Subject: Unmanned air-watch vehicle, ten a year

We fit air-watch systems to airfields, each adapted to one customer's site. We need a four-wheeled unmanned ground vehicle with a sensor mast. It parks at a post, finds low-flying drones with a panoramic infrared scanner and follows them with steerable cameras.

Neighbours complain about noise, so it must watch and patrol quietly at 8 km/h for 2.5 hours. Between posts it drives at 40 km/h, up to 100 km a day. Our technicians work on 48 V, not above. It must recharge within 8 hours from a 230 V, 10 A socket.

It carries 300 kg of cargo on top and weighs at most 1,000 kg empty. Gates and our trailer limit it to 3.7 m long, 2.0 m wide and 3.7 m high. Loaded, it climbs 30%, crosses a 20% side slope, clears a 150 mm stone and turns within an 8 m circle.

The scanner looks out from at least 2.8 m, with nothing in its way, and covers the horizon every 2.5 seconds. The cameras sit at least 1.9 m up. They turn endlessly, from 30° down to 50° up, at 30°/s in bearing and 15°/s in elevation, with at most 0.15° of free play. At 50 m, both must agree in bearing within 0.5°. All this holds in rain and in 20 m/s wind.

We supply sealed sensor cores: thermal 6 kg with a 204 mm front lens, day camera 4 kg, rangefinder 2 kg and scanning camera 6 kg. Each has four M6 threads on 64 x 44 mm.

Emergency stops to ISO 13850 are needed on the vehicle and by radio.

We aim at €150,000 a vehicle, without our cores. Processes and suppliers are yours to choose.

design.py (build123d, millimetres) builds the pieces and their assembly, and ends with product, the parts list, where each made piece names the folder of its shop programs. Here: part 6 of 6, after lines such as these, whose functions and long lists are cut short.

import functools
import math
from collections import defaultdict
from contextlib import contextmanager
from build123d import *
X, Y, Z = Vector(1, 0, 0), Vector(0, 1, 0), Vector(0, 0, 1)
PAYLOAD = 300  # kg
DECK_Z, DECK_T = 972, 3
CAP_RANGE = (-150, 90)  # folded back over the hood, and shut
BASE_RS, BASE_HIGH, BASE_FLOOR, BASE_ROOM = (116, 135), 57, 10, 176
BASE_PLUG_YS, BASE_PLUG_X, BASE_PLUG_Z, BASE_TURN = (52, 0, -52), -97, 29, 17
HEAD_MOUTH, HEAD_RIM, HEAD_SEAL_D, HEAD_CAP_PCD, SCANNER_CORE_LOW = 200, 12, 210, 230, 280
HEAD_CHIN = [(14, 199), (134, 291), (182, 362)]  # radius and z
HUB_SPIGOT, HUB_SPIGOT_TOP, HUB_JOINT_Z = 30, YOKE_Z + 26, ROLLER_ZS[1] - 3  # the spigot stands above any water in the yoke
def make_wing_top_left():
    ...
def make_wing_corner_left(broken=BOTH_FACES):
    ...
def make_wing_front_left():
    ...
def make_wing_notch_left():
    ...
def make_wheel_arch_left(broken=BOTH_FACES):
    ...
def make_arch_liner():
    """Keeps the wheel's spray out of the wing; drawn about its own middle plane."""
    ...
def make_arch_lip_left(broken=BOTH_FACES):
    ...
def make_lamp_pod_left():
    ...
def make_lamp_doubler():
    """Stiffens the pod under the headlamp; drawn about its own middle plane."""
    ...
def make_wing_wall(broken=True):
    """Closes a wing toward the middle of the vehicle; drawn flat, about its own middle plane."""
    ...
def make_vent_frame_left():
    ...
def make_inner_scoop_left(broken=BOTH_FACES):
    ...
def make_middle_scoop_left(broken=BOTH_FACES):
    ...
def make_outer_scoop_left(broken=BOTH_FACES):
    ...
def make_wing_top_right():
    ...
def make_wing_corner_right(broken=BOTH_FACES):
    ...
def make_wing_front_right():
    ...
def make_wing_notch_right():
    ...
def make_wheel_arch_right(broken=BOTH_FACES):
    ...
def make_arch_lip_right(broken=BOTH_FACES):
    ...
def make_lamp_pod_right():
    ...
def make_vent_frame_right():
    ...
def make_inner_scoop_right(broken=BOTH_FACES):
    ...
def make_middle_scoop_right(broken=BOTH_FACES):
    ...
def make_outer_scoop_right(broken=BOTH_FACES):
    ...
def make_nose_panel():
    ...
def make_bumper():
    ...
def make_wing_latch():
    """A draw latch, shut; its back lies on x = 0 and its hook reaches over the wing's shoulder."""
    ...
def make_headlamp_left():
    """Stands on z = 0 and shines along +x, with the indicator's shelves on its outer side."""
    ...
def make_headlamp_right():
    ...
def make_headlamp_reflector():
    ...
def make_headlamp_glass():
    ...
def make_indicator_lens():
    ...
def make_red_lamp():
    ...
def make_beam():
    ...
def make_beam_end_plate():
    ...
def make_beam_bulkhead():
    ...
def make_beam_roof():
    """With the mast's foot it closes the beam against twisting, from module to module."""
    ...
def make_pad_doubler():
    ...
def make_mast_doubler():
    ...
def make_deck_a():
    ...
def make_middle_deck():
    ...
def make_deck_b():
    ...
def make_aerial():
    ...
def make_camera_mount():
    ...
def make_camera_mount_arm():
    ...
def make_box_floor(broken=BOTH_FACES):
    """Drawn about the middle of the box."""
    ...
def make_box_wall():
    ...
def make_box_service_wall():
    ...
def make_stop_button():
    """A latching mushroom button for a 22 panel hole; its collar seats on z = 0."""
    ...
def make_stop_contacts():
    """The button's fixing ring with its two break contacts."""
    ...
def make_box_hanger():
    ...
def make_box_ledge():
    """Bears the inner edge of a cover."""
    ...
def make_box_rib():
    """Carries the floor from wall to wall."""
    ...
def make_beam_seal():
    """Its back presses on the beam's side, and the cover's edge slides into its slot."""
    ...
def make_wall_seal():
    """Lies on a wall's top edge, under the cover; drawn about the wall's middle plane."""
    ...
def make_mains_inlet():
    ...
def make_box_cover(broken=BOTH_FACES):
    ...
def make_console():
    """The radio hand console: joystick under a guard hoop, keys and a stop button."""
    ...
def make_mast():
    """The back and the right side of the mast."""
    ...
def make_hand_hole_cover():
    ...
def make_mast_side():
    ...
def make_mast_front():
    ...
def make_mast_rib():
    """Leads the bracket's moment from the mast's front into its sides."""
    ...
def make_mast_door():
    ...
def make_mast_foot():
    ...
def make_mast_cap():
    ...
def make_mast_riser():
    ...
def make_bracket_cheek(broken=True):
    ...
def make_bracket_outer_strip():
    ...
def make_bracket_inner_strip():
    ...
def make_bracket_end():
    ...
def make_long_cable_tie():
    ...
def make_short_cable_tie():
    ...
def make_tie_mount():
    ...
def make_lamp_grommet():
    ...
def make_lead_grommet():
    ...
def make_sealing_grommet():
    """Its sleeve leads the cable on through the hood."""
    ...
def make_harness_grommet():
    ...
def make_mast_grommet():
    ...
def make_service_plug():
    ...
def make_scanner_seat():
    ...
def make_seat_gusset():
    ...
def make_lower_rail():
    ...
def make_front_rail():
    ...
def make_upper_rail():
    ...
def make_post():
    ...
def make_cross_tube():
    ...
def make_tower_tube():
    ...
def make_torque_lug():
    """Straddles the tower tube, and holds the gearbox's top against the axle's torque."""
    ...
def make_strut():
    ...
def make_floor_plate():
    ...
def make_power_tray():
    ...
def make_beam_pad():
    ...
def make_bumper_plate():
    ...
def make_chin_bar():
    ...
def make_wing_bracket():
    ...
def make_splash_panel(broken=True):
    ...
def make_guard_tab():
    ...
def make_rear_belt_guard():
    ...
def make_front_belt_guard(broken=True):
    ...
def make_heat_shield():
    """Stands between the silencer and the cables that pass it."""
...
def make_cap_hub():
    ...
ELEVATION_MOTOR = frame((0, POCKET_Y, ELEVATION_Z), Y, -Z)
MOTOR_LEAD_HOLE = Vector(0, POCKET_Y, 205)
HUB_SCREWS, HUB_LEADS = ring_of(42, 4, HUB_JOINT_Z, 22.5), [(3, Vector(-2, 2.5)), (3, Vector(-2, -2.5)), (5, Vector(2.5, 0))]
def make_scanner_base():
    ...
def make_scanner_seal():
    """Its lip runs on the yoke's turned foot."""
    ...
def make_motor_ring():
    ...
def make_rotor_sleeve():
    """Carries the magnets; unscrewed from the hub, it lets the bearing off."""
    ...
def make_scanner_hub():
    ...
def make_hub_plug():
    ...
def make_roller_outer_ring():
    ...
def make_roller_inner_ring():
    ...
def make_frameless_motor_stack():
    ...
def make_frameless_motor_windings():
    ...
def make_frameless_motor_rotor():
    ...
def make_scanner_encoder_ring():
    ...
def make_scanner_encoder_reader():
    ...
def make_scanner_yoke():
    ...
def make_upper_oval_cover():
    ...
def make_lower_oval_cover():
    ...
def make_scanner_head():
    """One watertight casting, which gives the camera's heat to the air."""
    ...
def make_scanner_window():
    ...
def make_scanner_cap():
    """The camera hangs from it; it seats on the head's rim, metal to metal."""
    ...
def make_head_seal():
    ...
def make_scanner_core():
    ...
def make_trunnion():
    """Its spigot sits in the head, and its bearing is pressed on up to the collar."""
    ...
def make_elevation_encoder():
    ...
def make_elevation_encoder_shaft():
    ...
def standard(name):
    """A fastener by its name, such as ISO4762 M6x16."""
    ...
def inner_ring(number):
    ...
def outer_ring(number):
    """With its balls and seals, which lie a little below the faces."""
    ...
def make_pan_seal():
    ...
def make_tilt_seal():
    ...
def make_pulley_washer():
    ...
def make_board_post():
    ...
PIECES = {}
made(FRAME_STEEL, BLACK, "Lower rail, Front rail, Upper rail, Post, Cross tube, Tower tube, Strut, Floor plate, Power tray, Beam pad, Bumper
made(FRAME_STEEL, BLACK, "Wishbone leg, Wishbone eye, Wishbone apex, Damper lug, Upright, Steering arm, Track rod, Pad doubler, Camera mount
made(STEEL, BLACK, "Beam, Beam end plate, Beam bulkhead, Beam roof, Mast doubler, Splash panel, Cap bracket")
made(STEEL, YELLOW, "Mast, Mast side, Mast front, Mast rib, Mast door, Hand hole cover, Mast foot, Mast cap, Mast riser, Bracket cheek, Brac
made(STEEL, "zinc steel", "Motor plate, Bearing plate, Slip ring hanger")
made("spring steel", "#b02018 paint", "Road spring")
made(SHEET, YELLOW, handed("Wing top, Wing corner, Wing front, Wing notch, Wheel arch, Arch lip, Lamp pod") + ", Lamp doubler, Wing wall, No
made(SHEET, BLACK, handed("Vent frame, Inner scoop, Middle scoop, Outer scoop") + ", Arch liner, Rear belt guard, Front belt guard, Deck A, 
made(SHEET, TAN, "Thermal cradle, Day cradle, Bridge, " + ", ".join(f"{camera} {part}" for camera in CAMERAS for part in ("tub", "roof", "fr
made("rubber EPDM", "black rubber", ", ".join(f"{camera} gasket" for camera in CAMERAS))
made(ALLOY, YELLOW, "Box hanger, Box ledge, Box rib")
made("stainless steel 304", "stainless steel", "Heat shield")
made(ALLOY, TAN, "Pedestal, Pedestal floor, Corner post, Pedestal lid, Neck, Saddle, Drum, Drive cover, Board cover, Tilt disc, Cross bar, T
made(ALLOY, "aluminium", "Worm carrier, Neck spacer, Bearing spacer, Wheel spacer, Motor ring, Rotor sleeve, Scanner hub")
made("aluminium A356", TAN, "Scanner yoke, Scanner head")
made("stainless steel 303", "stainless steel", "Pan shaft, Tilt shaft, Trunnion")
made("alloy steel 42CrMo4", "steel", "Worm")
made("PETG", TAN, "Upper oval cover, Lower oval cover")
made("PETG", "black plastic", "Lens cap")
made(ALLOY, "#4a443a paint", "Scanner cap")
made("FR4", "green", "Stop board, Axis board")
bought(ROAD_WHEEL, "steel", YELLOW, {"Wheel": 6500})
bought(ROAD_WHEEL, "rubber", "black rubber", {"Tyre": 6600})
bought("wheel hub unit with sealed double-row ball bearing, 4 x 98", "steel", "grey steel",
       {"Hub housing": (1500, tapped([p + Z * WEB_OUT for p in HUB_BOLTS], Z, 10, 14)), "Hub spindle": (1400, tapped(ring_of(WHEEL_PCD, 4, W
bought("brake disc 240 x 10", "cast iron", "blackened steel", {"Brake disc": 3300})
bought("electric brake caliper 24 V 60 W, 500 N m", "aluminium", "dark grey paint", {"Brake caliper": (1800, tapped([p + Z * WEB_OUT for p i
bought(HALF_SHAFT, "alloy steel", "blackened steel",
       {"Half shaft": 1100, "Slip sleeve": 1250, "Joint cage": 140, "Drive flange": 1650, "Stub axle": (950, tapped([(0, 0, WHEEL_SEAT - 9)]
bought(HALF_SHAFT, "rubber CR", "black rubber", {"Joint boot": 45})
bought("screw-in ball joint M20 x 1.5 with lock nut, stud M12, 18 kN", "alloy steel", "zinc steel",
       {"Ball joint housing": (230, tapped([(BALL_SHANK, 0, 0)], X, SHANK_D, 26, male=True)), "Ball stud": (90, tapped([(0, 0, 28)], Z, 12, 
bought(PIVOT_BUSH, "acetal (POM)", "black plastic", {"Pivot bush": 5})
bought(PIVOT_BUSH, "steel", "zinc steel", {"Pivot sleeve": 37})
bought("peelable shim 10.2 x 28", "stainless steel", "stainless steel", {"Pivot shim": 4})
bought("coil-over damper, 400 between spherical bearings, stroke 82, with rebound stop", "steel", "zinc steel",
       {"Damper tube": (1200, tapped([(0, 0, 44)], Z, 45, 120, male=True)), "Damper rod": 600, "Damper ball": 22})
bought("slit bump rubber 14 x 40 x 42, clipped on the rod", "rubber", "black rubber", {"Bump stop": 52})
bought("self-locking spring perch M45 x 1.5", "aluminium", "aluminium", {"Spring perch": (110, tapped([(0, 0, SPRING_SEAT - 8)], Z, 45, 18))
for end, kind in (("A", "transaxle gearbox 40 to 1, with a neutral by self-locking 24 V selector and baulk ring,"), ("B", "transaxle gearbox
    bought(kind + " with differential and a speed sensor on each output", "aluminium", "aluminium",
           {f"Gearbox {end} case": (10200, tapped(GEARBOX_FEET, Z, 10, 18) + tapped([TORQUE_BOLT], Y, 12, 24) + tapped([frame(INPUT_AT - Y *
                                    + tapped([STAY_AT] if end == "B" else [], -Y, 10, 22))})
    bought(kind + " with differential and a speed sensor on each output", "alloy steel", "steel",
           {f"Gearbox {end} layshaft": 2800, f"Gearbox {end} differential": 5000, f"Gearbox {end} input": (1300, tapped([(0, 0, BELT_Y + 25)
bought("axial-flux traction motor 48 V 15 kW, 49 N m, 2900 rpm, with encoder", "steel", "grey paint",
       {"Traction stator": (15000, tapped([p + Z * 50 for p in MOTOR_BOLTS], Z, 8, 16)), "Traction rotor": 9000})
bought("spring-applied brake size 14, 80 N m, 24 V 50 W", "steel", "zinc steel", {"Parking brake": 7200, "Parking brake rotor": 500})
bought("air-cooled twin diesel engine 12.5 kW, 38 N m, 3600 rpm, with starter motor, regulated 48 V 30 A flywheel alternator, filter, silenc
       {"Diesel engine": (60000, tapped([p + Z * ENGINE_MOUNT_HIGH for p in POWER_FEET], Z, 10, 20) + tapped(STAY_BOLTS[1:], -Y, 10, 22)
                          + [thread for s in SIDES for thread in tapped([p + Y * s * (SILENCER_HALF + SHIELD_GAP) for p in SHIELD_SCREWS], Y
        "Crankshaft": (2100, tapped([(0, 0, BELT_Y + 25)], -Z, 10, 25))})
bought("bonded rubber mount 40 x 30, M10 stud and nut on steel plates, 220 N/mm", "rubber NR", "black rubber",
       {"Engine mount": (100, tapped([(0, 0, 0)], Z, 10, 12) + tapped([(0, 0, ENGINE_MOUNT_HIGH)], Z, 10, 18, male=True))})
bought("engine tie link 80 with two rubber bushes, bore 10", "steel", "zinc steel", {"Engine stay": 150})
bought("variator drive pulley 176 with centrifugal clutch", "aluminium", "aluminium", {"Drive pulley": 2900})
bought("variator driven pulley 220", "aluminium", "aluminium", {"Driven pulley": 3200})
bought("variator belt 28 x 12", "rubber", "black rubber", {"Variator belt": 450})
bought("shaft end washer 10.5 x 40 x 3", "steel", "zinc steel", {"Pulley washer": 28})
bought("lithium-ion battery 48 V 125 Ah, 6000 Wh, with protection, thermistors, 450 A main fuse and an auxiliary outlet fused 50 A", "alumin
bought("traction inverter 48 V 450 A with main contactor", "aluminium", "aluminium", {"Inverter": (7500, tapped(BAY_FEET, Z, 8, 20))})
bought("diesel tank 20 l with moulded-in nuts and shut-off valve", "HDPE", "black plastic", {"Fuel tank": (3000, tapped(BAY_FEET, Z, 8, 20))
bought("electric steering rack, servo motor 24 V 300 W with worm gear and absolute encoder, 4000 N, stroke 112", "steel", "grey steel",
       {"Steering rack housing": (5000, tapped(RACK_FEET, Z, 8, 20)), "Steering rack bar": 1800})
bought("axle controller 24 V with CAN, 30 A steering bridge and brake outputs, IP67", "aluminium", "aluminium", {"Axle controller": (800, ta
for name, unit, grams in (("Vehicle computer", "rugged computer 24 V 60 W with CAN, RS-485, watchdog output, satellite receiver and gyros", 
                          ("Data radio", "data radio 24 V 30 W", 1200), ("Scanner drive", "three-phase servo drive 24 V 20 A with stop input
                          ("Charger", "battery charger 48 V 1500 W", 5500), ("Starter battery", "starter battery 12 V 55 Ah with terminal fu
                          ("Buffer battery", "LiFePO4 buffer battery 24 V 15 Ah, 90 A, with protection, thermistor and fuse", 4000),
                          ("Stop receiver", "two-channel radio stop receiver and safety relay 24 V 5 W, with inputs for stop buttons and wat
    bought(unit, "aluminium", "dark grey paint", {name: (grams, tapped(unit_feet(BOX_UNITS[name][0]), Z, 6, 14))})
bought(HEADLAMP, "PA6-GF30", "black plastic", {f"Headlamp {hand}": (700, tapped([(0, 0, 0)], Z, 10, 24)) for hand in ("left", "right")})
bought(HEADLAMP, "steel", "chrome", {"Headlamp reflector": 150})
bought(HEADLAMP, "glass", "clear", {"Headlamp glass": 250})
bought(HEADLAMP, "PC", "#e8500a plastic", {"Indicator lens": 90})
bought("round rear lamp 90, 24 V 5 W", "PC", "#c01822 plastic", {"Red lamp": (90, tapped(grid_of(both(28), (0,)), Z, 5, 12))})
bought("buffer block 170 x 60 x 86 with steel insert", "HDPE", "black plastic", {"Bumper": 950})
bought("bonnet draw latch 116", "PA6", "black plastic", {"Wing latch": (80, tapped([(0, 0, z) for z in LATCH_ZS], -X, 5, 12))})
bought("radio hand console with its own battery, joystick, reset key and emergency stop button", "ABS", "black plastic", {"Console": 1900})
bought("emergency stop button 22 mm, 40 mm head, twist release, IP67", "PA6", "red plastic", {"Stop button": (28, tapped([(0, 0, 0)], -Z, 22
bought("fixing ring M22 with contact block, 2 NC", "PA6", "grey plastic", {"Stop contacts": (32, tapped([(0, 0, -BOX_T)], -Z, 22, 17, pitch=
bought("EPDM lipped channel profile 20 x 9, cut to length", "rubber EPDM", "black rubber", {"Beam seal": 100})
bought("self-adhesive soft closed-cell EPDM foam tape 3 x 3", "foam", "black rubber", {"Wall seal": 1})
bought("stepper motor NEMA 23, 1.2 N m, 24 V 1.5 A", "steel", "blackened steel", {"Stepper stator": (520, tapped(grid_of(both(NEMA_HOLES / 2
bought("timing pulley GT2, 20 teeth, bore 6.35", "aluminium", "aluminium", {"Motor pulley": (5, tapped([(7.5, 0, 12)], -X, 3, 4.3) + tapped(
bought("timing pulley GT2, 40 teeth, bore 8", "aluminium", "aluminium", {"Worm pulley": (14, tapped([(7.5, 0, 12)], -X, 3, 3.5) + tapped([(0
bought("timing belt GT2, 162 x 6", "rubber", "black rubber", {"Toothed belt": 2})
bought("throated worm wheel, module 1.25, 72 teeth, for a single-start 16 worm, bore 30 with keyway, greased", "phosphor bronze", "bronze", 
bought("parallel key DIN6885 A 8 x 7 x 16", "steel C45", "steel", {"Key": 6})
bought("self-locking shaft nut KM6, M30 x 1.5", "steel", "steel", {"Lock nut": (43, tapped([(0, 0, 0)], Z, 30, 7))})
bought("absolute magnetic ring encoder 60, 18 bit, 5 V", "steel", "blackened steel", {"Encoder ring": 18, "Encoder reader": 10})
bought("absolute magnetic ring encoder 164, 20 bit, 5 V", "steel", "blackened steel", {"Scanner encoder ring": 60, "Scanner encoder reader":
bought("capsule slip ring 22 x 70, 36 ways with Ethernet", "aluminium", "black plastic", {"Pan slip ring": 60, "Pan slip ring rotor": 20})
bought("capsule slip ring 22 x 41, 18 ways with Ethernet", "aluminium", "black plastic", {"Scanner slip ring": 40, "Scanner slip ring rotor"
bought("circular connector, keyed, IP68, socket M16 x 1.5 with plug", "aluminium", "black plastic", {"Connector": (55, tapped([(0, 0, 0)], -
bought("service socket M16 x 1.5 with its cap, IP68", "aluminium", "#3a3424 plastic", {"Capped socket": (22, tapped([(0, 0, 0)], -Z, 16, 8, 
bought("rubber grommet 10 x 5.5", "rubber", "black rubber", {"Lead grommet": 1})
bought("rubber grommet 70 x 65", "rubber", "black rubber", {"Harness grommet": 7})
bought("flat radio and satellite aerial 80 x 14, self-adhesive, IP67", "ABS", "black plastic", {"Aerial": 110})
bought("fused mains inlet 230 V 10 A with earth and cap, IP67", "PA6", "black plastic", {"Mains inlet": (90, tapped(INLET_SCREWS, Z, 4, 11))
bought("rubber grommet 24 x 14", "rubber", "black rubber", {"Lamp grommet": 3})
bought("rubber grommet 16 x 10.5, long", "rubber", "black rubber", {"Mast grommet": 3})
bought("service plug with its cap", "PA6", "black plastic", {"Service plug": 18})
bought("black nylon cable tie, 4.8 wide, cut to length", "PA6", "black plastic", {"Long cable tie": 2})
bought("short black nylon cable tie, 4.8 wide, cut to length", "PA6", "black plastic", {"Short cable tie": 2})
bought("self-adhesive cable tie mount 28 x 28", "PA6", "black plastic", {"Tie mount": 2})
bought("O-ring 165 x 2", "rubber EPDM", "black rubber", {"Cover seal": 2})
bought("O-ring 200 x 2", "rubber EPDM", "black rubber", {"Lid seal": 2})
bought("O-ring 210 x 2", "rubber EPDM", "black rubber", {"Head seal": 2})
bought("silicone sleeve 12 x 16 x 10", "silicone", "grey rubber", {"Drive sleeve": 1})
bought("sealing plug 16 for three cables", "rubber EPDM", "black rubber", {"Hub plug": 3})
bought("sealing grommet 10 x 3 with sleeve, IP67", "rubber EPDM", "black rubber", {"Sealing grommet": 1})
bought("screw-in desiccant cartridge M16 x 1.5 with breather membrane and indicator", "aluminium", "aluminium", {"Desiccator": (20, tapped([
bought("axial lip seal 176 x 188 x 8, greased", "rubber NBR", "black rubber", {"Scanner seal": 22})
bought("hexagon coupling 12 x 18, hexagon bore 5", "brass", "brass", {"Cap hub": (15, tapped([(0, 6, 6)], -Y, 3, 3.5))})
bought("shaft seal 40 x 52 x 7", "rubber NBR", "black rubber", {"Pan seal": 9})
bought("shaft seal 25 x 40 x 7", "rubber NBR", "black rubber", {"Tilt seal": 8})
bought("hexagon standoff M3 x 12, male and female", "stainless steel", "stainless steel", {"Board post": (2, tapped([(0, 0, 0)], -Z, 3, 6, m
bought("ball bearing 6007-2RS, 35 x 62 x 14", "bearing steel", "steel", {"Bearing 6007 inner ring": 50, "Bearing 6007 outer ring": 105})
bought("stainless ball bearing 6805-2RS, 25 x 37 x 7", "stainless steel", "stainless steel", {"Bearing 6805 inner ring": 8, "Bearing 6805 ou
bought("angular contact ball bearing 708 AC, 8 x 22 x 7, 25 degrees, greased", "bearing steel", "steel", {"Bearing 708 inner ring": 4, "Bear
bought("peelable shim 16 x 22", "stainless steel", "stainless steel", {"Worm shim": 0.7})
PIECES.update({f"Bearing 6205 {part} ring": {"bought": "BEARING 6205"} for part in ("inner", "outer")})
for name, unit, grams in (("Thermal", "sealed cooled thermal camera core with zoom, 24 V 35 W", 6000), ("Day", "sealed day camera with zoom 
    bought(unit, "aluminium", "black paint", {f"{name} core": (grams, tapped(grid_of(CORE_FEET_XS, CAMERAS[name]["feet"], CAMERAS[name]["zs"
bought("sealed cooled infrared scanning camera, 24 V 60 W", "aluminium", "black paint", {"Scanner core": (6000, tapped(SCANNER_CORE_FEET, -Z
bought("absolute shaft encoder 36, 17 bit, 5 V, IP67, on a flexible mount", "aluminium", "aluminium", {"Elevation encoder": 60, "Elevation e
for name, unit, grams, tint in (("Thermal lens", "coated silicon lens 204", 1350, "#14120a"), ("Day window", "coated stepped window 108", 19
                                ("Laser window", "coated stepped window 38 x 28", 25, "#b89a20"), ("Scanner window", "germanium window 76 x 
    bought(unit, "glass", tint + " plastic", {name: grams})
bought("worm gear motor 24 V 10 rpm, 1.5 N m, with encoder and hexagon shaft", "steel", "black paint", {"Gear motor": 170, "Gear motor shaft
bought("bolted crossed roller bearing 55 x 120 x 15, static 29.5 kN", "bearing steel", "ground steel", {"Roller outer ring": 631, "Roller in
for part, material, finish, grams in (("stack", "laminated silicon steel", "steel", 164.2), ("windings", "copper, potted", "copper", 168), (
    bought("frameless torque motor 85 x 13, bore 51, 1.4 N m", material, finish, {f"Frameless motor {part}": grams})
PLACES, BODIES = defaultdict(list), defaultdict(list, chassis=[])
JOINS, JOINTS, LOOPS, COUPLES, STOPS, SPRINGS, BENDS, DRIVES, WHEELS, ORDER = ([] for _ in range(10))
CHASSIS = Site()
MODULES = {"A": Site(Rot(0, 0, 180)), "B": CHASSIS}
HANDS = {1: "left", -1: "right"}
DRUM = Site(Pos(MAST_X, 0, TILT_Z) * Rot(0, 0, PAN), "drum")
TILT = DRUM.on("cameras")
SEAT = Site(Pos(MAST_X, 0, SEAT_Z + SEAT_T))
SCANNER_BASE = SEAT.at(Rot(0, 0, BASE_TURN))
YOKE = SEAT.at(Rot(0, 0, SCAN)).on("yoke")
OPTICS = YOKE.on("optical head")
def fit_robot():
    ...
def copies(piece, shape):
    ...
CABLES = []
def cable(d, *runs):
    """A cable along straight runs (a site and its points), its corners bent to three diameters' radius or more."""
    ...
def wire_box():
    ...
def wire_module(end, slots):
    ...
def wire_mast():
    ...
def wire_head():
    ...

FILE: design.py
def wire_scanner():
    inlet, way = [(BASE_PLUG_X + 8, BASE_PLUG_YS[0], BASE_PLUG_Z), (-58, BASE_PLUG_YS[0], BASE_PLUG_Z)], BASE_FLOOR + 3.5
    cable(3, (SCANNER_BASE, *inlet, (-80, 22, way), (-80, 0, way), (-40.3, 0, way)))
    cable(3, (SCANNER_BASE, *inlet, (-30, 74, 24), (30, 74, 24), (76, 34, 24), (76, 7, 24)))
    cable(3, (SCANNER_BASE, *inlet, (0, 80, BASE_PLUG_Z), (0, 78, BASE_FLOOR - 2.5), (0, 14, BASE_FLOOR - 2.5), (0, 6, BASE_FLOOR)))
    motor, encoder, camera = ((YOKE, point * 0.6 + Z * (BASE_FLOOR + 55), point + Z * (HUB_SPIGOT_TOP - 14), point + Z * (HUB_SPIGOT_TOP + 20)) for _, point in HUB_LEADS)
    for lead, cheek, tail in ((motor, YOKE, 72), (encoder, YOKE.at(Rot(0, 0, 180)), 18)):
        end = ELEVATION_MOTOR.from_local_coords((tail, 0, 15))
        cable(3, lead, (cheek, (0, 50, 150), MOTOR_LEAD_HOLE - Y * 30, (0, end.Y, MOTOR_LEAD_HOLE.Z), end))
    plug = HEAD_CHIN[0][1] - 56
    cable(5, camera, (YOKE, (50, -20, 105), (30, -70, 110)), (OPTICS, Z * (plug - 24), Z * plug))
    cable(5, (OPTICS, Z * (HEAD_CHIN[0][1] + 8), Z * SCANNER_CORE_LOW))


def wire_robot():
    wire_box()
    wire_module("A", (3, 4, 5))
    wire_module("B", (6, 7, 8))
    wire_mast()
    wire_head()
    wire_scanner()


def driving(roll, rack):
    return {"roll": roll, **{f"steering {end}": rack for end in MODULES}, **{f"suspension {end} {hand}": 0 for end in MODULES for hand in HANDS.values()}}


if __name__ == "__main__":
    fit_robot()
    assembly = Compound(children=[
        *copies("Floor plate", make_floor_plate()),  # Floor plate
        *copies("Lower rail", make_lower_rail()),  # Lower rail
        *copies("Post", make_post()),  # Post
        *copies("Upper rail", make_upper_rail()),  # Upper rail
        *copies("Front rail", make_front_rail()),  # Front rail
        *copies("Strut", make_strut()),  # Strut
        *copies("Pivot lug", make_pivot_lug()),  # Pivot lug
        *copies("Power tray", make_power_tray()),  # Power tray
        *copies("Cross tube", make_cross_tube()),  # Cross tube
        *copies("Tower tube", make_tower_tube()),  # Tower tube
        *copies("Torque lug", make_torque_lug()),  # Torque lug
        *copies("Bumper plate", make_bumper_plate()),  # Bumper plate
        *copies("Chin bar", make_chin_bar()),  # Chin bar
        *copies("Beam pad", make_beam_pad()),  # Beam pad
        *copies("Tower lug", make_tower_lug()),  # Tower lug
        *copies("Wing bracket", make_wing_bracket()),  # Wing bracket
        *copies("Splash panel", make_splash_panel()),  # Splash panel
        *copies("Gearbox A case", make_gearbox_case("A")),  # Gearbox A case
        *copies("Gearbox A input", make_gearbox_input("A")),  # Gearbox A input
        *copies("Gearbox A layshaft", make_gearbox_layshaft("A")),  # Gearbox A layshaft
        *copies("Gearbox A differential", make_gearbox_differential("A")),  # Gearbox A differential
        *copies("Gearbox A output", make_gearbox_output()),  # Gearbox A output
        *copies("Parking brake", make_parking_brake()),  # Parking brake
        *copies("Parking brake rotor", make_parking_brake_rotor()),  # Parking brake rotor
        *copies("Cap screw M8x80", standard("ISO4762 M8x80")),  # Cap screw M8x80
        *copies("Traction stator", make_traction_stator()),  # Traction stator
        *copies("Traction rotor", make_traction_rotor()),  # Traction rotor
        *copies("Cap screw M8x20", standard("ISO4762 M8x20")),  # Cap screw M8x20
        *copies("Bolt M12x25", standard("ISO4017 M12x25")),  # Bolt M12x25
        *copies("Steering rack housing", make_steering_rack_housing()),  # Steering rack housing
        *copies("Steering rack bar", make_steering_rack_bar()),  # Steering rack bar
        *copies("Bolt M8x20", standard("ISO4017 M8x20")),  # Bolt M8x20
        *copies("Traction battery", make_traction_battery()),  # Traction battery
        *copies("Inverter", make_inverter()),  # Inverter
        *copies("Bolt M10x20", standard("ISO4017 M10x20")),  # Bolt M10x20
        *copies("Axle controller", make_axle_controller()),  # Axle controller
        *copies("Button screw M6x12", standard("ISO7380 M6x12")),  # Button screw M6x12
        *copies("Upright", make_upright()),  # Upright
        *copies("Steering arm", make_steering_arm()),  # Steering arm
        *copies("Wishbone apex", make_wishbone_apex()),  # Wishbone apex
        *copies("Wishbone leg", make_wishbone_leg()),  # Wishbone leg
        *copies("Wishbone eye", make_wishbone_eye()),  # Wishbone eye
        *copies("Pivot bush", make_pivot_bush()),  # Pivot bush
        *copies("Pivot sleeve", make_pivot_sleeve()),  # Pivot sleeve
        *copies("Ball joint housing", make_ball_joint_housing()),  # Ball joint housing
        *copies("Ball stud", make_ball_stud()),  # Ball stud
        *copies("Stop nut M12", standard("ISO7040 M12")),  # Stop nut M12
        *copies("Damper lug", make_damper_lug()),  # Damper lug
        *copies("Hub housing", make_hub_housing()),  # Hub housing
        *copies("Hub spindle", make_hub_spindle()),  # Hub spindle
        *copies("Cap screw M10x20", standard("ISO4762 M10x20")),  # Cap screw M10x20
        *copies("Stub axle", make_stub_axle()),  # Stub axle
        *copies("Joint cage", make_joint_cage()),  # Joint cage
        *copies("Half shaft", make_half_shaft()),  # Half shaft
        *copies("Joint boot", make_joint_boot()),  # Joint boot
        *copies("Slip sleeve", make_slip_sleeve()),  # Slip sleeve
        *copies("Drive flange", make_drive_flange()),  # Drive flange
        *copies("Stop nut M20", standard("ISO7040 M20")),  # Stop nut M20
        *copies("Brake disc", make_brake_disc()),  # Brake disc
        *copies("Brake caliper", make_brake_caliper()),  # Brake caliper
        *copies("Cap screw M10x25", standard("ISO4762 M10x25")),  # Cap screw M10x25
        *copies("Pivot shim", make_pivot_shim()),  # Pivot shim
        *copies("Bolt M10x65", standard("ISO4017 M10x65")),  # Bolt M10x65
        *copies("Stop nut M10", standard("ISO7040 M10")),  # Stop nut M10
        *copies("Track rod", make_track_rod()),  # Track rod
        *copies("Damper tube", make_damper_tube()),  # Damper tube
        *copies("Damper rod", make_damper_rod()),  # Damper rod
        *copies("Damper ball", make_damper_ball()),  # Damper ball
        *copies("Bump stop", make_bump_stop()),  # Bump stop
        *copies("Road spring", make_road_spring()),  # Road spring
        *copies("Spring perch", make_spring_perch()),  # Spring perch
        *copies("Bolt M10x50", standard("ISO4017 M10x50")),  # Bolt M10x50
        *copies("Guard tab", make_guard_tab()),  # Guard tab
        *copies("Gearbox B case", make_gearbox_case("B")),  # Gearbox B case
        *copies("Gearbox B input", make_gearbox_input("B")),  # Gearbox B input
        *copies("Gearbox B layshaft", make_gearbox_layshaft("B")),  # Gearbox B layshaft
        *copies("Gearbox B differential", make_gearbox_differential("B")),  # Gearbox B differential
        *copies("Gearbox B output", make_gearbox_output()),  # Gearbox B output
        *copies("Engine stay", make_engine_stay()),  # Engine stay
        *copies("Bolt M10x35", standard("ISO4017 M10x35")),  # Bolt M10x35
        *copies("Driven pulley", make_driven_pulley()),  # Driven pulley
        *copies("Pulley washer", make_pulley_washer()),  # Pulley washer
        *copies("Bolt M10x25", standard("ISO4017 M10x25")),  # Bolt M10x25
        *copies("Diesel engine", make_diesel_engine()),  # Diesel engine
        *copies("Crankshaft", make_crankshaft()),  # Crankshaft
        *copies("Engine mount", make_engine_mount()),  # Engine mount
        *copies("Heat shield", make_heat_shield()),  # Heat shield
        *copies("Drive pulley", make_drive_pulley()),  # Drive pulley
        *copies("Variator belt", make_variator_belt()),  # Variator belt
        *copies("Fuel tank", make_fuel_tank()),  # Fuel tank
        *copies("Rear belt guard", make_rear_belt_guard()),  # Rear belt guard
        *copies("Front belt guard", make_front_belt_guard()),  # Front belt guard
        *copies("Lead grommet", make_lead_grommet()),  # Lead grommet
        *copies("Bolt M10x16", standard("ISO4017 M10x16")),  # Bolt M10x16
        *copies("Beam", make_beam()),  # Beam
        *copies("Pad doubler", make_pad_doubler()),  # Pad doubler
        *copies("Beam bulkhead", make_beam_bulkhead()),  # Beam bulkhead
        *copies("Mast doubler", make_mast_doubler()),  # Mast doubler
        *copies("Clinch nut M6", standard("CLINCH M6")),  # Clinch nut M6
        *copies("Beam end plate", make_beam_end_plate()),  # Beam end plate
        *copies("Beam roof", make_beam_roof()),  # Beam roof
        *copies("Harness grommet", make_harness_grommet()),  # Harness grommet
        *copies("Bolt M14x30", standard("ISO4017 M14x30")),  # Bolt M14x30
        *copies("Nose panel", make_nose_panel()),  # Nose panel
        *copies("Stud M6x20", standard("STUD M6x20")),  # Stud M6x20
        *copies("Stop nut M6", standard("ISO7040 M6")),  # Stop nut M6
        *copies("Wing top left", make_wing_top_left()),  # Wing top left
        *copies("Wing corner left", make_wing_corner_left()),  # Wing corner left
        *copies("Wing front left", make_wing_front_left()),  # Wing front left
        *copies("Wing notch left", make_wing_notch_left()),  # Wing notch left
        *copies("Wheel arch left", make_wheel_arch_left()),  # Wheel arch left
        *copies("Arch lip left", make_arch_lip_left()),  # Arch lip left
        *copies("Wing wall", make_wing_wall()),  # Wing wall
        *copies("Lamp pod left", make_lamp_pod_left()),  # Lamp pod left
        *copies("Lamp doubler", make_lamp_doubler()),  # Lamp doubler
        *copies("Lamp grommet", make_lamp_grommet()),  # Lamp grommet
        *copies("Clinch nut M4", standard("CLINCH M4")),  # Clinch nut M4
        *copies("Vent frame left", make_vent_frame_left()),  # Vent frame left
        *copies("Inner scoop left", make_inner_scoop_left()),  # Inner scoop left
        *copies("Middle scoop left", make_middle_scoop_left()),  # Middle scoop left
        *copies("Outer scoop left", make_outer_scoop_left()),  # Outer scoop left
        *copies("Button screw M4x10", standard("ISO7380 M4x10")),  # Button screw M4x10
        *copies("Headlamp left", make_headlamp_left()),  # Headlamp left
        *copies("Headlamp reflector", make_headlamp_reflector()),  # Headlamp reflector
        *copies("Headlamp glass", make_headlamp_glass()),  # Headlamp glass
        *copies("Indicator lens", make_indicator_lens()),  # Indicator lens
        *copies("Cap screw M10x30", standard("ISO4762 M10x30")),  # Cap screw M10x30
        *copies("Red lamp", make_red_lamp()),  # Red lamp
        *copies("Cap screw M5x12", standard("ISO4762 M5x12")),  # Cap screw M5x12
        *copies("Wing latch", make_wing_latch()),  # Wing latch
        *copies("Arch liner", make_arch_liner()),  # Arch liner
        *copies("Bumper", make_bumper()),  # Bumper

        *copies("Wing top right", make_wing_top_right()),  # Wing top right
        *copies("Wing corner right", make_wing_corner_right()),  # Wing corner right
        *copies("Wing front right", make_wing_front_right()),  # Wing front right
        *copies("Wing notch right", make_wing_notch_right()),  # Wing notch right
        *copies("Wheel arch right", make_wheel_arch_right()),  # Wheel arch right
        *copies("Arch lip right", make_arch_lip_right()),  # Arch lip right
        *copies("Lamp pod right", make_lamp_pod_right()),  # Lamp pod right
        *copies("Vent frame right", make_vent_frame_right()),  # Vent frame right
        *copies("Inner scoop right", make_inner_scoop_right()),  # Inner scoop right
        *copies("Middle scoop right", make_middle_scoop_right()),  # Middle scoop right
        *copies("Outer scoop right", make_outer_scoop_right()),  # Outer scoop right
        *copies("Headlamp right", make_headlamp_right()),  # Headlamp right
        *copies("Box floor", make_box_floor()),  # Box floor
        *copies("Box service wall", make_box_service_wall()),  # Box service wall
        *copies("Box wall", make_box_wall()),  # Box wall
        *copies("Box rib", make_box_rib()),  # Box rib
        *copies("Box hanger", make_box_hanger()),  # Box hanger
        *copies("Box ledge", make_box_ledge()),  # Box ledge
        *copies("Beam seal", make_beam_seal()),  # Beam seal
        *copies("Wall seal", make_wall_seal()),  # Wall seal
        *copies("Stop button", make_stop_button()),  # Stop button
        *copies("Stop contacts", make_stop_contacts()),  # Stop contacts
        *copies("Mains inlet", make_mains_inlet()),  # Mains inlet
        *copies("Button screw M4x12", standard("ISO7380 M4x12")),  # Button screw M4x12
        *copies("Vehicle computer", make_vehicle_computer()),  # Vehicle computer
        *copies("Video processor", make_video_processor()),  # Video processor
        *copies("Data radio", make_data_radio()),  # Data radio
        *copies("Scanner drive", make_scanner_drive()),  # Scanner drive
        *copies("Converter", make_converter()),  # Converter
        *copies("Charger", make_charger()),  # Charger
        *copies("Starter battery", make_starter_battery()),  # Starter battery
        *copies("Buffer battery", make_buffer_battery()),  # Buffer battery
        *copies("Stop receiver", make_stop_receiver()),  # Stop receiver
        *copies("Standoff M3x12", standard("STANDOFF M3x12")),  # Standoff M3x12
        *copies("Stop board", make_stop_board()),  # Stop board
        *copies("Button screw M3x8", standard("ISO7380 M3x8")),  # Button screw M3x8
        *copies("Box cover", make_box_cover()),  # Box cover
        *copies("Wheel", make_wheel()),  # Wheel
        *copies("Tyre", make_tyre()),  # Tyre
        *copies("Mast foot", make_mast_foot()),  # Mast foot
        *copies("Mast", make_mast()),  # Mast
        *copies("Mast side", make_mast_side()),  # Mast side
        *copies("Mast rib", make_mast_rib()),  # Mast rib
        *copies("Mast front", make_mast_front()),  # Mast front
        *copies("Mast cap", make_mast_cap()),  # Mast cap
        *copies("Mast riser", make_mast_riser()),  # Mast riser
        *copies("Bracket outer strip", make_bracket_outer_strip()),  # Bracket outer strip
        *copies("Bracket inner strip", make_bracket_inner_strip()),  # Bracket inner strip
        *copies("Bracket cheek", make_bracket_cheek()),  # Bracket cheek
        *copies("Bracket end", make_bracket_end()),  # Bracket end
        *copies("Scanner seat", make_scanner_seat()),  # Scanner seat
        *copies("Seat gusset", make_seat_gusset()),  # Seat gusset
        *copies("Countersunk screw M12x30", standard("ISO10642 M12x30")),  # Countersunk screw M12x30
        *copies("Mast grommet", make_mast_grommet()),  # Mast grommet
        *copies("Tie mount", make_tie_mount()),  # Tie mount
        *copies("Mast door", make_mast_door()),  # Mast door
        *copies("Deck A", make_deck_a()),  # Deck A
        *copies("Camera mount", make_camera_mount()),  # Camera mount
        *copies("Button screw M6x16", standard("ISO7380 M6x16")),  # Button screw M6x16
        *copies("Camera mount arm", make_camera_mount_arm()),  # Camera mount arm
        *copies("Middle deck", make_middle_deck()),  # Middle deck
        *copies("Deck B", make_deck_b()),  # Deck B
        *copies("Aerial", make_aerial()),  # Aerial
        *copies("Pedestal floor", make_pedestal_floor()),  # Pedestal floor
        *copies("Pedestal", make_pedestal()),  # Pedestal
        *copies("Corner post", make_corner_post()),  # Corner post
        *copies("Bolt M6x45", standard("ISO4017 M6x45")),  # Bolt M6x45
        *copies("Board post", make_board_post()),  # Board post
        *copies("Axis board", make_axis_board()),  # Axis board
        *copies("Connector", make_connector()),  # Connector
        *copies("Capped socket", make_capped_socket()),  # Capped socket
        *copies("Pedestal lid", make_pedestal_lid()),  # Pedestal lid
        *copies("Lid seal", make_lid_seal()),  # Lid seal
        *copies("Neck", make_neck()),  # Neck
        *copies("Bearing 6007 outer ring", outer_ring("6007")),  # Bearing 6007 outer ring
        *copies("Bearing 6007 inner ring", inner_ring("6007")),  # Bearing 6007 inner ring
        *copies("Neck spacer", make_neck_spacer()),  # Neck spacer
        *copies("Bearing spacer", make_bearing_spacer()),  # Bearing spacer
        *copies("Pan seal", make_pan_seal()),  # Pan seal
        *copies("Cap screw M5x20", standard("ISO4762 M5x20")),  # Cap screw M5x20
        *copies("Encoder reader", make_encoder_reader()),  # Encoder reader
        *copies("Drum", make_drum()),  # Drum
        *copies("Saddle", make_saddle()),  # Saddle
        *copies("Pan shaft", make_pan_shaft()),  # Pan shaft
        *copies("Countersunk screw M6x35", standard("ISO10642 M6x35")),  # Countersunk screw M6x35
        *copies("Wheel spacer", make_wheel_spacer()),  # Wheel spacer
        *copies("Key", make_key()),  # Key
        *copies("Worm wheel", make_worm_wheel()),  # Worm wheel
        *copies("Encoder ring", make_encoder_ring()),  # Encoder ring
        *copies("Lock nut", make_lock_nut()),  # Lock nut
        *copies("Worm carrier", make_worm_carrier()),  # Worm carrier
        *copies("Worm", make_worm()),  # Worm
        *copies("Bearing 708 outer ring", outer_ring("708")),  # Bearing 708 outer ring
        *copies("Bearing 708 inner ring", inner_ring("708")),  # Bearing 708 inner ring
        *copies("Worm shim", make_worm_shim()),  # Worm shim
        *copies("Motor plate", make_motor_plate()),  # Motor plate
        *copies("Bearing plate", make_bearing_plate()),  # Bearing plate
        *copies("Stepper stator", make_stepper_stator()),  # Stepper stator
        *copies("Stepper rotor", make_stepper_rotor()),  # Stepper rotor
        *copies("Motor pulley", make_motor_pulley()),  # Motor pulley
        *copies("Set screw M3x4", standard("ISO4026 M3x4")),  # Set screw M3x4
        *copies("Worm pulley", make_worm_pulley()),  # Worm pulley
        *copies("Toothed belt", make_toothed_belt()),  # Toothed belt
        *copies("Dowel 4x20", standard("ISO2338 4x20")),  # Dowel 4x20
        *copies("Cap screw M5x16", standard("ISO4762 M5x16")),  # Cap screw M5x16
        *copies("Slip ring hanger", make_slip_ring_hanger()),  # Slip ring hanger
        *copies("Pan slip ring", make_pan_slip_ring()),  # Pan slip ring
        *copies("Pan slip ring rotor", make_pan_slip_ring_rotor()),  # Pan slip ring rotor
        *copies("Button screw M3x6", standard("ISO7380 M3x6")),  # Button screw M3x6
        *copies("Drive sleeve", make_drive_sleeve()),  # Drive sleeve
        *copies("Drive cover", make_drive_cover()),  # Drive cover
        *copies("Bearing 6205 outer ring", outer_ring("6205")),  # Bearing 6205 outer ring
        *copies("Bearing 6205 inner ring", inner_ring("6205")),  # Bearing 6205 inner ring
        *copies("Tilt seal", make_tilt_seal()),  # Tilt seal
        *copies("Cover seal", make_cover_seal()),  # Cover seal
        *copies("Tilt shaft", make_tilt_shaft()),  # Tilt shaft
        *copies("Board cover", make_board_cover()),  # Board cover
        *copies("Button screw M5x16", standard("ISO7380 M5x16")),  # Button screw M5x16
        *copies("Hand hole cover", make_hand_hole_cover()),  # Hand hole cover
        *copies("Tilt disc", make_tilt_disc()),  # Tilt disc
        *copies("Cross bar", make_cross_bar()),  # Cross bar
        *copies("Cap screw M6x35", standard("ISO4762 M6x35")),  # Cap screw M6x35
        *copies("Day cradle", make_day_cradle()),  # Day cradle
        *copies("Cap screw M6x20", standard("ISO4762 M6x20")),  # Cap screw M6x20
        *copies("Day tub", make_day_tub()),  # Day tub
        *copies("Day frame", make_day_frame()),  # Day frame
        *copies("Day back", make_day_back()),  # Day back
        *copies("Day roof", make_day_roof()),  # Day roof
        *copies("Day rib", make_day_rib()),  # Day rib
        *copies("Day core", make_day_core()),  # Day core
        *copies("Day gasket", make_day_gasket()),  # Day gasket
        *copies("Day front", make_day_front()),  # Day front
        *copies("Day window", make_day_window()),  # Day window
        *copies("Button screw M4x16", standard("ISO7380 M4x16")),  # Button screw M4x16
        *copies("Desiccator", make_desiccator()),  # Desiccator
        *copies("Day hood", make_day_hood()),  # Day hood
        *copies("Thermal cradle", make_thermal_cradle()),  # Thermal cradle
        *copies("Thermal tub", make_thermal_tub()),  # Thermal tub
        *copies("Thermal frame", make_thermal_frame()),  # Thermal frame
        *copies("Thermal front", make_thermal_front()),  # Thermal front
        *copies("Thermal roof", make_thermal_roof()),  # Thermal roof
        *copies("Thermal rib", make_thermal_rib()),  # Thermal rib
        *copies("Lens barrel", make_lens_barrel()),  # Lens barrel
        *copies("Cap screw M6x16", standard("ISO4762 M6x16")),  # Cap screw M6x16
        *copies("Thermal lens", make_thermal_lens()),  # Thermal lens
        *copies("Sealing grommet", make_sealing_grommet()),  # Sealing grommet
        *copies("Cap bracket", make_cap_bracket()),  # Cap bracket
        *copies("Gear motor", make_gear_motor()),  # Gear motor
        *copies("Gear motor shaft", make_gear_motor_shaft()),  # Gear motor shaft
        *copies("Lens cap", make_lens_cap()),  # Lens cap
        *copies("Cap hub", make_cap_hub()),  # Cap hub
        *copies("Thermal core", make_thermal_core()),  # Thermal core
        *copies("Thermal gasket", make_thermal_gasket()),  # Thermal gasket
        *copies("Thermal back", make_thermal_back()),  # Thermal back
        *copies("Thermal hood", make_thermal_hood()),  # Thermal hood
        *copies("Bridge", make_bridge()),  # Bridge
        *copies("Rangefinder tub", make_rangefinder_tub()),  # Rangefinder tub
        *copies("Rangefinder frame", make_rangefinder_frame()),  # Rangefinder frame
        *copies("Rangefinder front", make_rangefinder_front()),  # Rangefinder front
        *copies("Rangefinder roof", make_rangefinder_roof()),  # Rangefinder roof
        *copies("Rangefinder window", make_rangefinder_window()),  # Rangefinder window
        *copies("Laser window", make_laser_window()),  # Laser window
        *copies("Rangefinder core", make_rangefinder_core()),  # Rangefinder core
        *copies("Rangefinder gasket", make_rangefinder_gasket()),  # Rangefinder gasket
        *copies("Rangefinder back", make_rangefinder_back()),  # Rangefinder back
        *copies("Rangefinder hood", make_rangefinder_hood()),  # Rangefinder hood
        *copies("Scanner base", make_scanner_base()),  # Scanner base
        *copies("Scanner seal", make_scanner_seal()),  # Scanner seal
        *copies("Motor ring", make_motor_ring()),  # Motor ring
        *copies("Scanner slip ring", make_scanner_slip_ring()),  # Scanner slip ring
        *copies("Scanner slip ring rotor", make_scanner_slip_ring_rotor()),  # Scanner slip ring rotor
        *copies("Frameless motor stack", make_frameless_motor_stack()),  # Frameless motor stack
        *copies("Frameless motor windings", make_frameless_motor_windings()),  # Frameless motor windings
        *copies("Rotor sleeve", make_rotor_sleeve()),  # Rotor sleeve
        *copies("Frameless motor rotor", make_frameless_motor_rotor()),  # Frameless motor rotor
        *copies("Roller outer ring", make_roller_outer_ring()),  # Roller outer ring
        *copies("Roller inner ring", make_roller_inner_ring()),  # Roller inner ring
        *copies("Scanner hub", make_scanner_hub()),  # Scanner hub
        *copies("Cap screw M4x16", standard("ISO4762 M4x16")),  # Cap screw M4x16
        *copies("Hub plug", make_hub_plug()),  # Hub plug
        *copies("Scanner encoder reader", make_scanner_encoder_reader()),  # Scanner encoder reader
        *copies("Scanner yoke", make_scanner_yoke()),  # Scanner yoke
        *copies("Scanner encoder ring", make_scanner_encoder_ring()),  # Scanner encoder ring
        *copies("Cap screw M5x30", standard("ISO4762 M5x30")),  # Cap screw M5x30
        *copies("Scanner head", make_scanner_head()),  # Scanner head
        *copies("Scanner window", make_scanner_window()),  # Scanner window
        *copies("Trunnion", make_trunnion()),  # Trunnion
        *copies("Bearing 6805 outer ring", outer_ring("6805")),  # Bearing 6805 outer ring
        *copies("Bearing 6805 inner ring", inner_ring("6805")),  # Bearing 6805 inner ring
        *copies("Set screw M4x6", standard("ISO4026 M4x6")),  # Set screw M4x6
        *copies("Cap screw M3x12", standard("ISO4762 M3x12")),  # Cap screw M3x12
        *copies("Elevation encoder", make_elevation_encoder()),  # Elevation encoder
        *copies("Elevation encoder shaft", make_elevation_encoder_shaft()),  # Elevation encoder shaft
        *copies("Scanner cap", make_scanner_cap()),  # Scanner cap
        *copies("Head seal", make_head_seal()),  # Head seal
        *copies("Scanner core", make_scanner_core()),  # Scanner core
        *copies("Button screw M6x25", standard("ISO7380 M6x25")),  # Button screw M6x25
        *copies("Upper oval cover", make_upper_oval_cover()),  # Upper oval cover
        *copies("Lower oval cover", make_lower_oval_cover()),  # Lower oval cover
        *copies("Console", make_console()),  # Console
        *copies("Long cable tie", make_long_cable_tie()),  # Long cable tie
        *copies("Short cable tie", make_short_cable_tie()),  # Short cable tie
        *copies("Service plug", make_service_plug()),  # Service plug
    ])
    product = {
        "name": "M2R wheeled unmanned ground vehicle with sensor mast",
        "yearly": 10,
        "pieces": PIECES,
        "bodies": BODIES,
        "joins": JOINS,
        "joints": JOINTS,
        "loops": LOOPS,
        "couples": COUPLES,
        "stops": STOPS,
        "springs": SPRINGS,
        "bends": BENDS,
        "drives": DRIVES,
        "rolls": {"along": [1, 0, 0], "wheels": WHEELS},
        # 230 V, 7 A: fused inlet in the box's wall, to the charger (8 mm), which charges through the converter's 48 V cable. The earth wire (3 mm) has a stud of its own.
        # Radio, stop receiver and computer reach the aerial by a 3 mm lead each. The console's joystick and keys come in by the radio, its stop button by the stop receiver.
        # 48 V, 450 A: traction battery. Two 95 mm2 leads (18 mm) feed the inverter and three the motor's phases; the encoder has its own (5 mm).
        #   The battery's auxiliary outlet, fused 50 A, feeds the converter by 2 x 10 mm2 (13 mm).
        #   On the road the diesel's alternator, 30 A, feeds the converter too (10 mm, fused there); what is left over charges the battery through that outlet.
        # 24 V, 75 A: converter, with the buffer battery on its bus (14 mm), so that steering and calipers outlast a trip of the 48 V; a fuse in each outlet.
        #   It feeds both axle controllers (10 mm, 30 A), scanner drive (9 mm, 20 A), vehicle computer, radio, video processor and stop board (6 mm, 8 A).
        # 12 V, 15 A: converter. It charges the starter battery, whose two 10 mm leads crank the diesel.
        # Axle controllers: steering motor and encoder (8 mm), parking brake and calipers (5 mm), gearbox selector and two wheel speed sensors (4 mm), lamps (4 and 5 mm),
        #   and the inverter or the diesel's throttle and encoder (6 mm).
        # Stop receiver: the console's radio stop, the two buttons on the box (6 mm) and the computer's watchdog (4 mm) each open both its channels, as does a lost link.
        #   They hold the stop board's two relays, and close again only on the console's reset key, once both relays are seen to have dropped.
        # Stop board: its relays switch the pedestal's supply (8 mm, fused 4 A) and, fused 1 A, the scanner drive's stop input and the axle controllers' enable lines (6 mm),
        #   which drop the inverter's contactor, the fuel and the spring brakes. It passes the computer's CAN on to both axles and its RS-485 to the pedestal, in the same cables.
        # Axis boards: pan in the pedestal and, through the slip ring, tilt in the drum, both on that switched supply and bus; each has a stepper (4 mm, 1.5 A) and a ring encoder (3 mm).
        # Video processor: cameras and lens cap motor, through the pan slip ring and the drum's connector (6 mm).
        # Scanner drive: torque motor and ring encoder, and through the slip ring the scanning camera with its elevation motor and encoder, all in the 10 mm cable on the bracket.
        # Where several cables end at one socket, they share its multi-way plug, which is not drawn
        "cables": CABLES,
        "order": ORDER,
        "tools": [{"on": "Middle deck-1", "at": [0, 0, DECK_Z], "payload_kg": PAYLOAD}],
        "carries": [{"on": ["Middle deck-1"], "newtons": 10 * PAYLOAD}],
        "show": [
            {"move": {**driving(900, 0), "scanner": 270, "pan": 40}, "seconds": 1.5},
            {"move": {**driving(900, 50), "scanner": 720, "pan": 40, "lens cap": CAP_RANGE[0], "scanner elevation": 15}, "seconds": 2.5},
            {"move": {**driving(900, 0), "scanner": 1080, "pan": 120, "tilt": 40}, "seconds": 2},
            {"move": {**driving(0, 0), "scanner": 1440, "pan": 60, "tilt": 0, "scanner elevation": 0}, "seconds": 2},
        ],
        "spec": {"size": [3335, 1590, 3280], "grams": 850000, "volts": 48, "run_hours": 2.5, "use": "vehicle, outdoor"},
    }
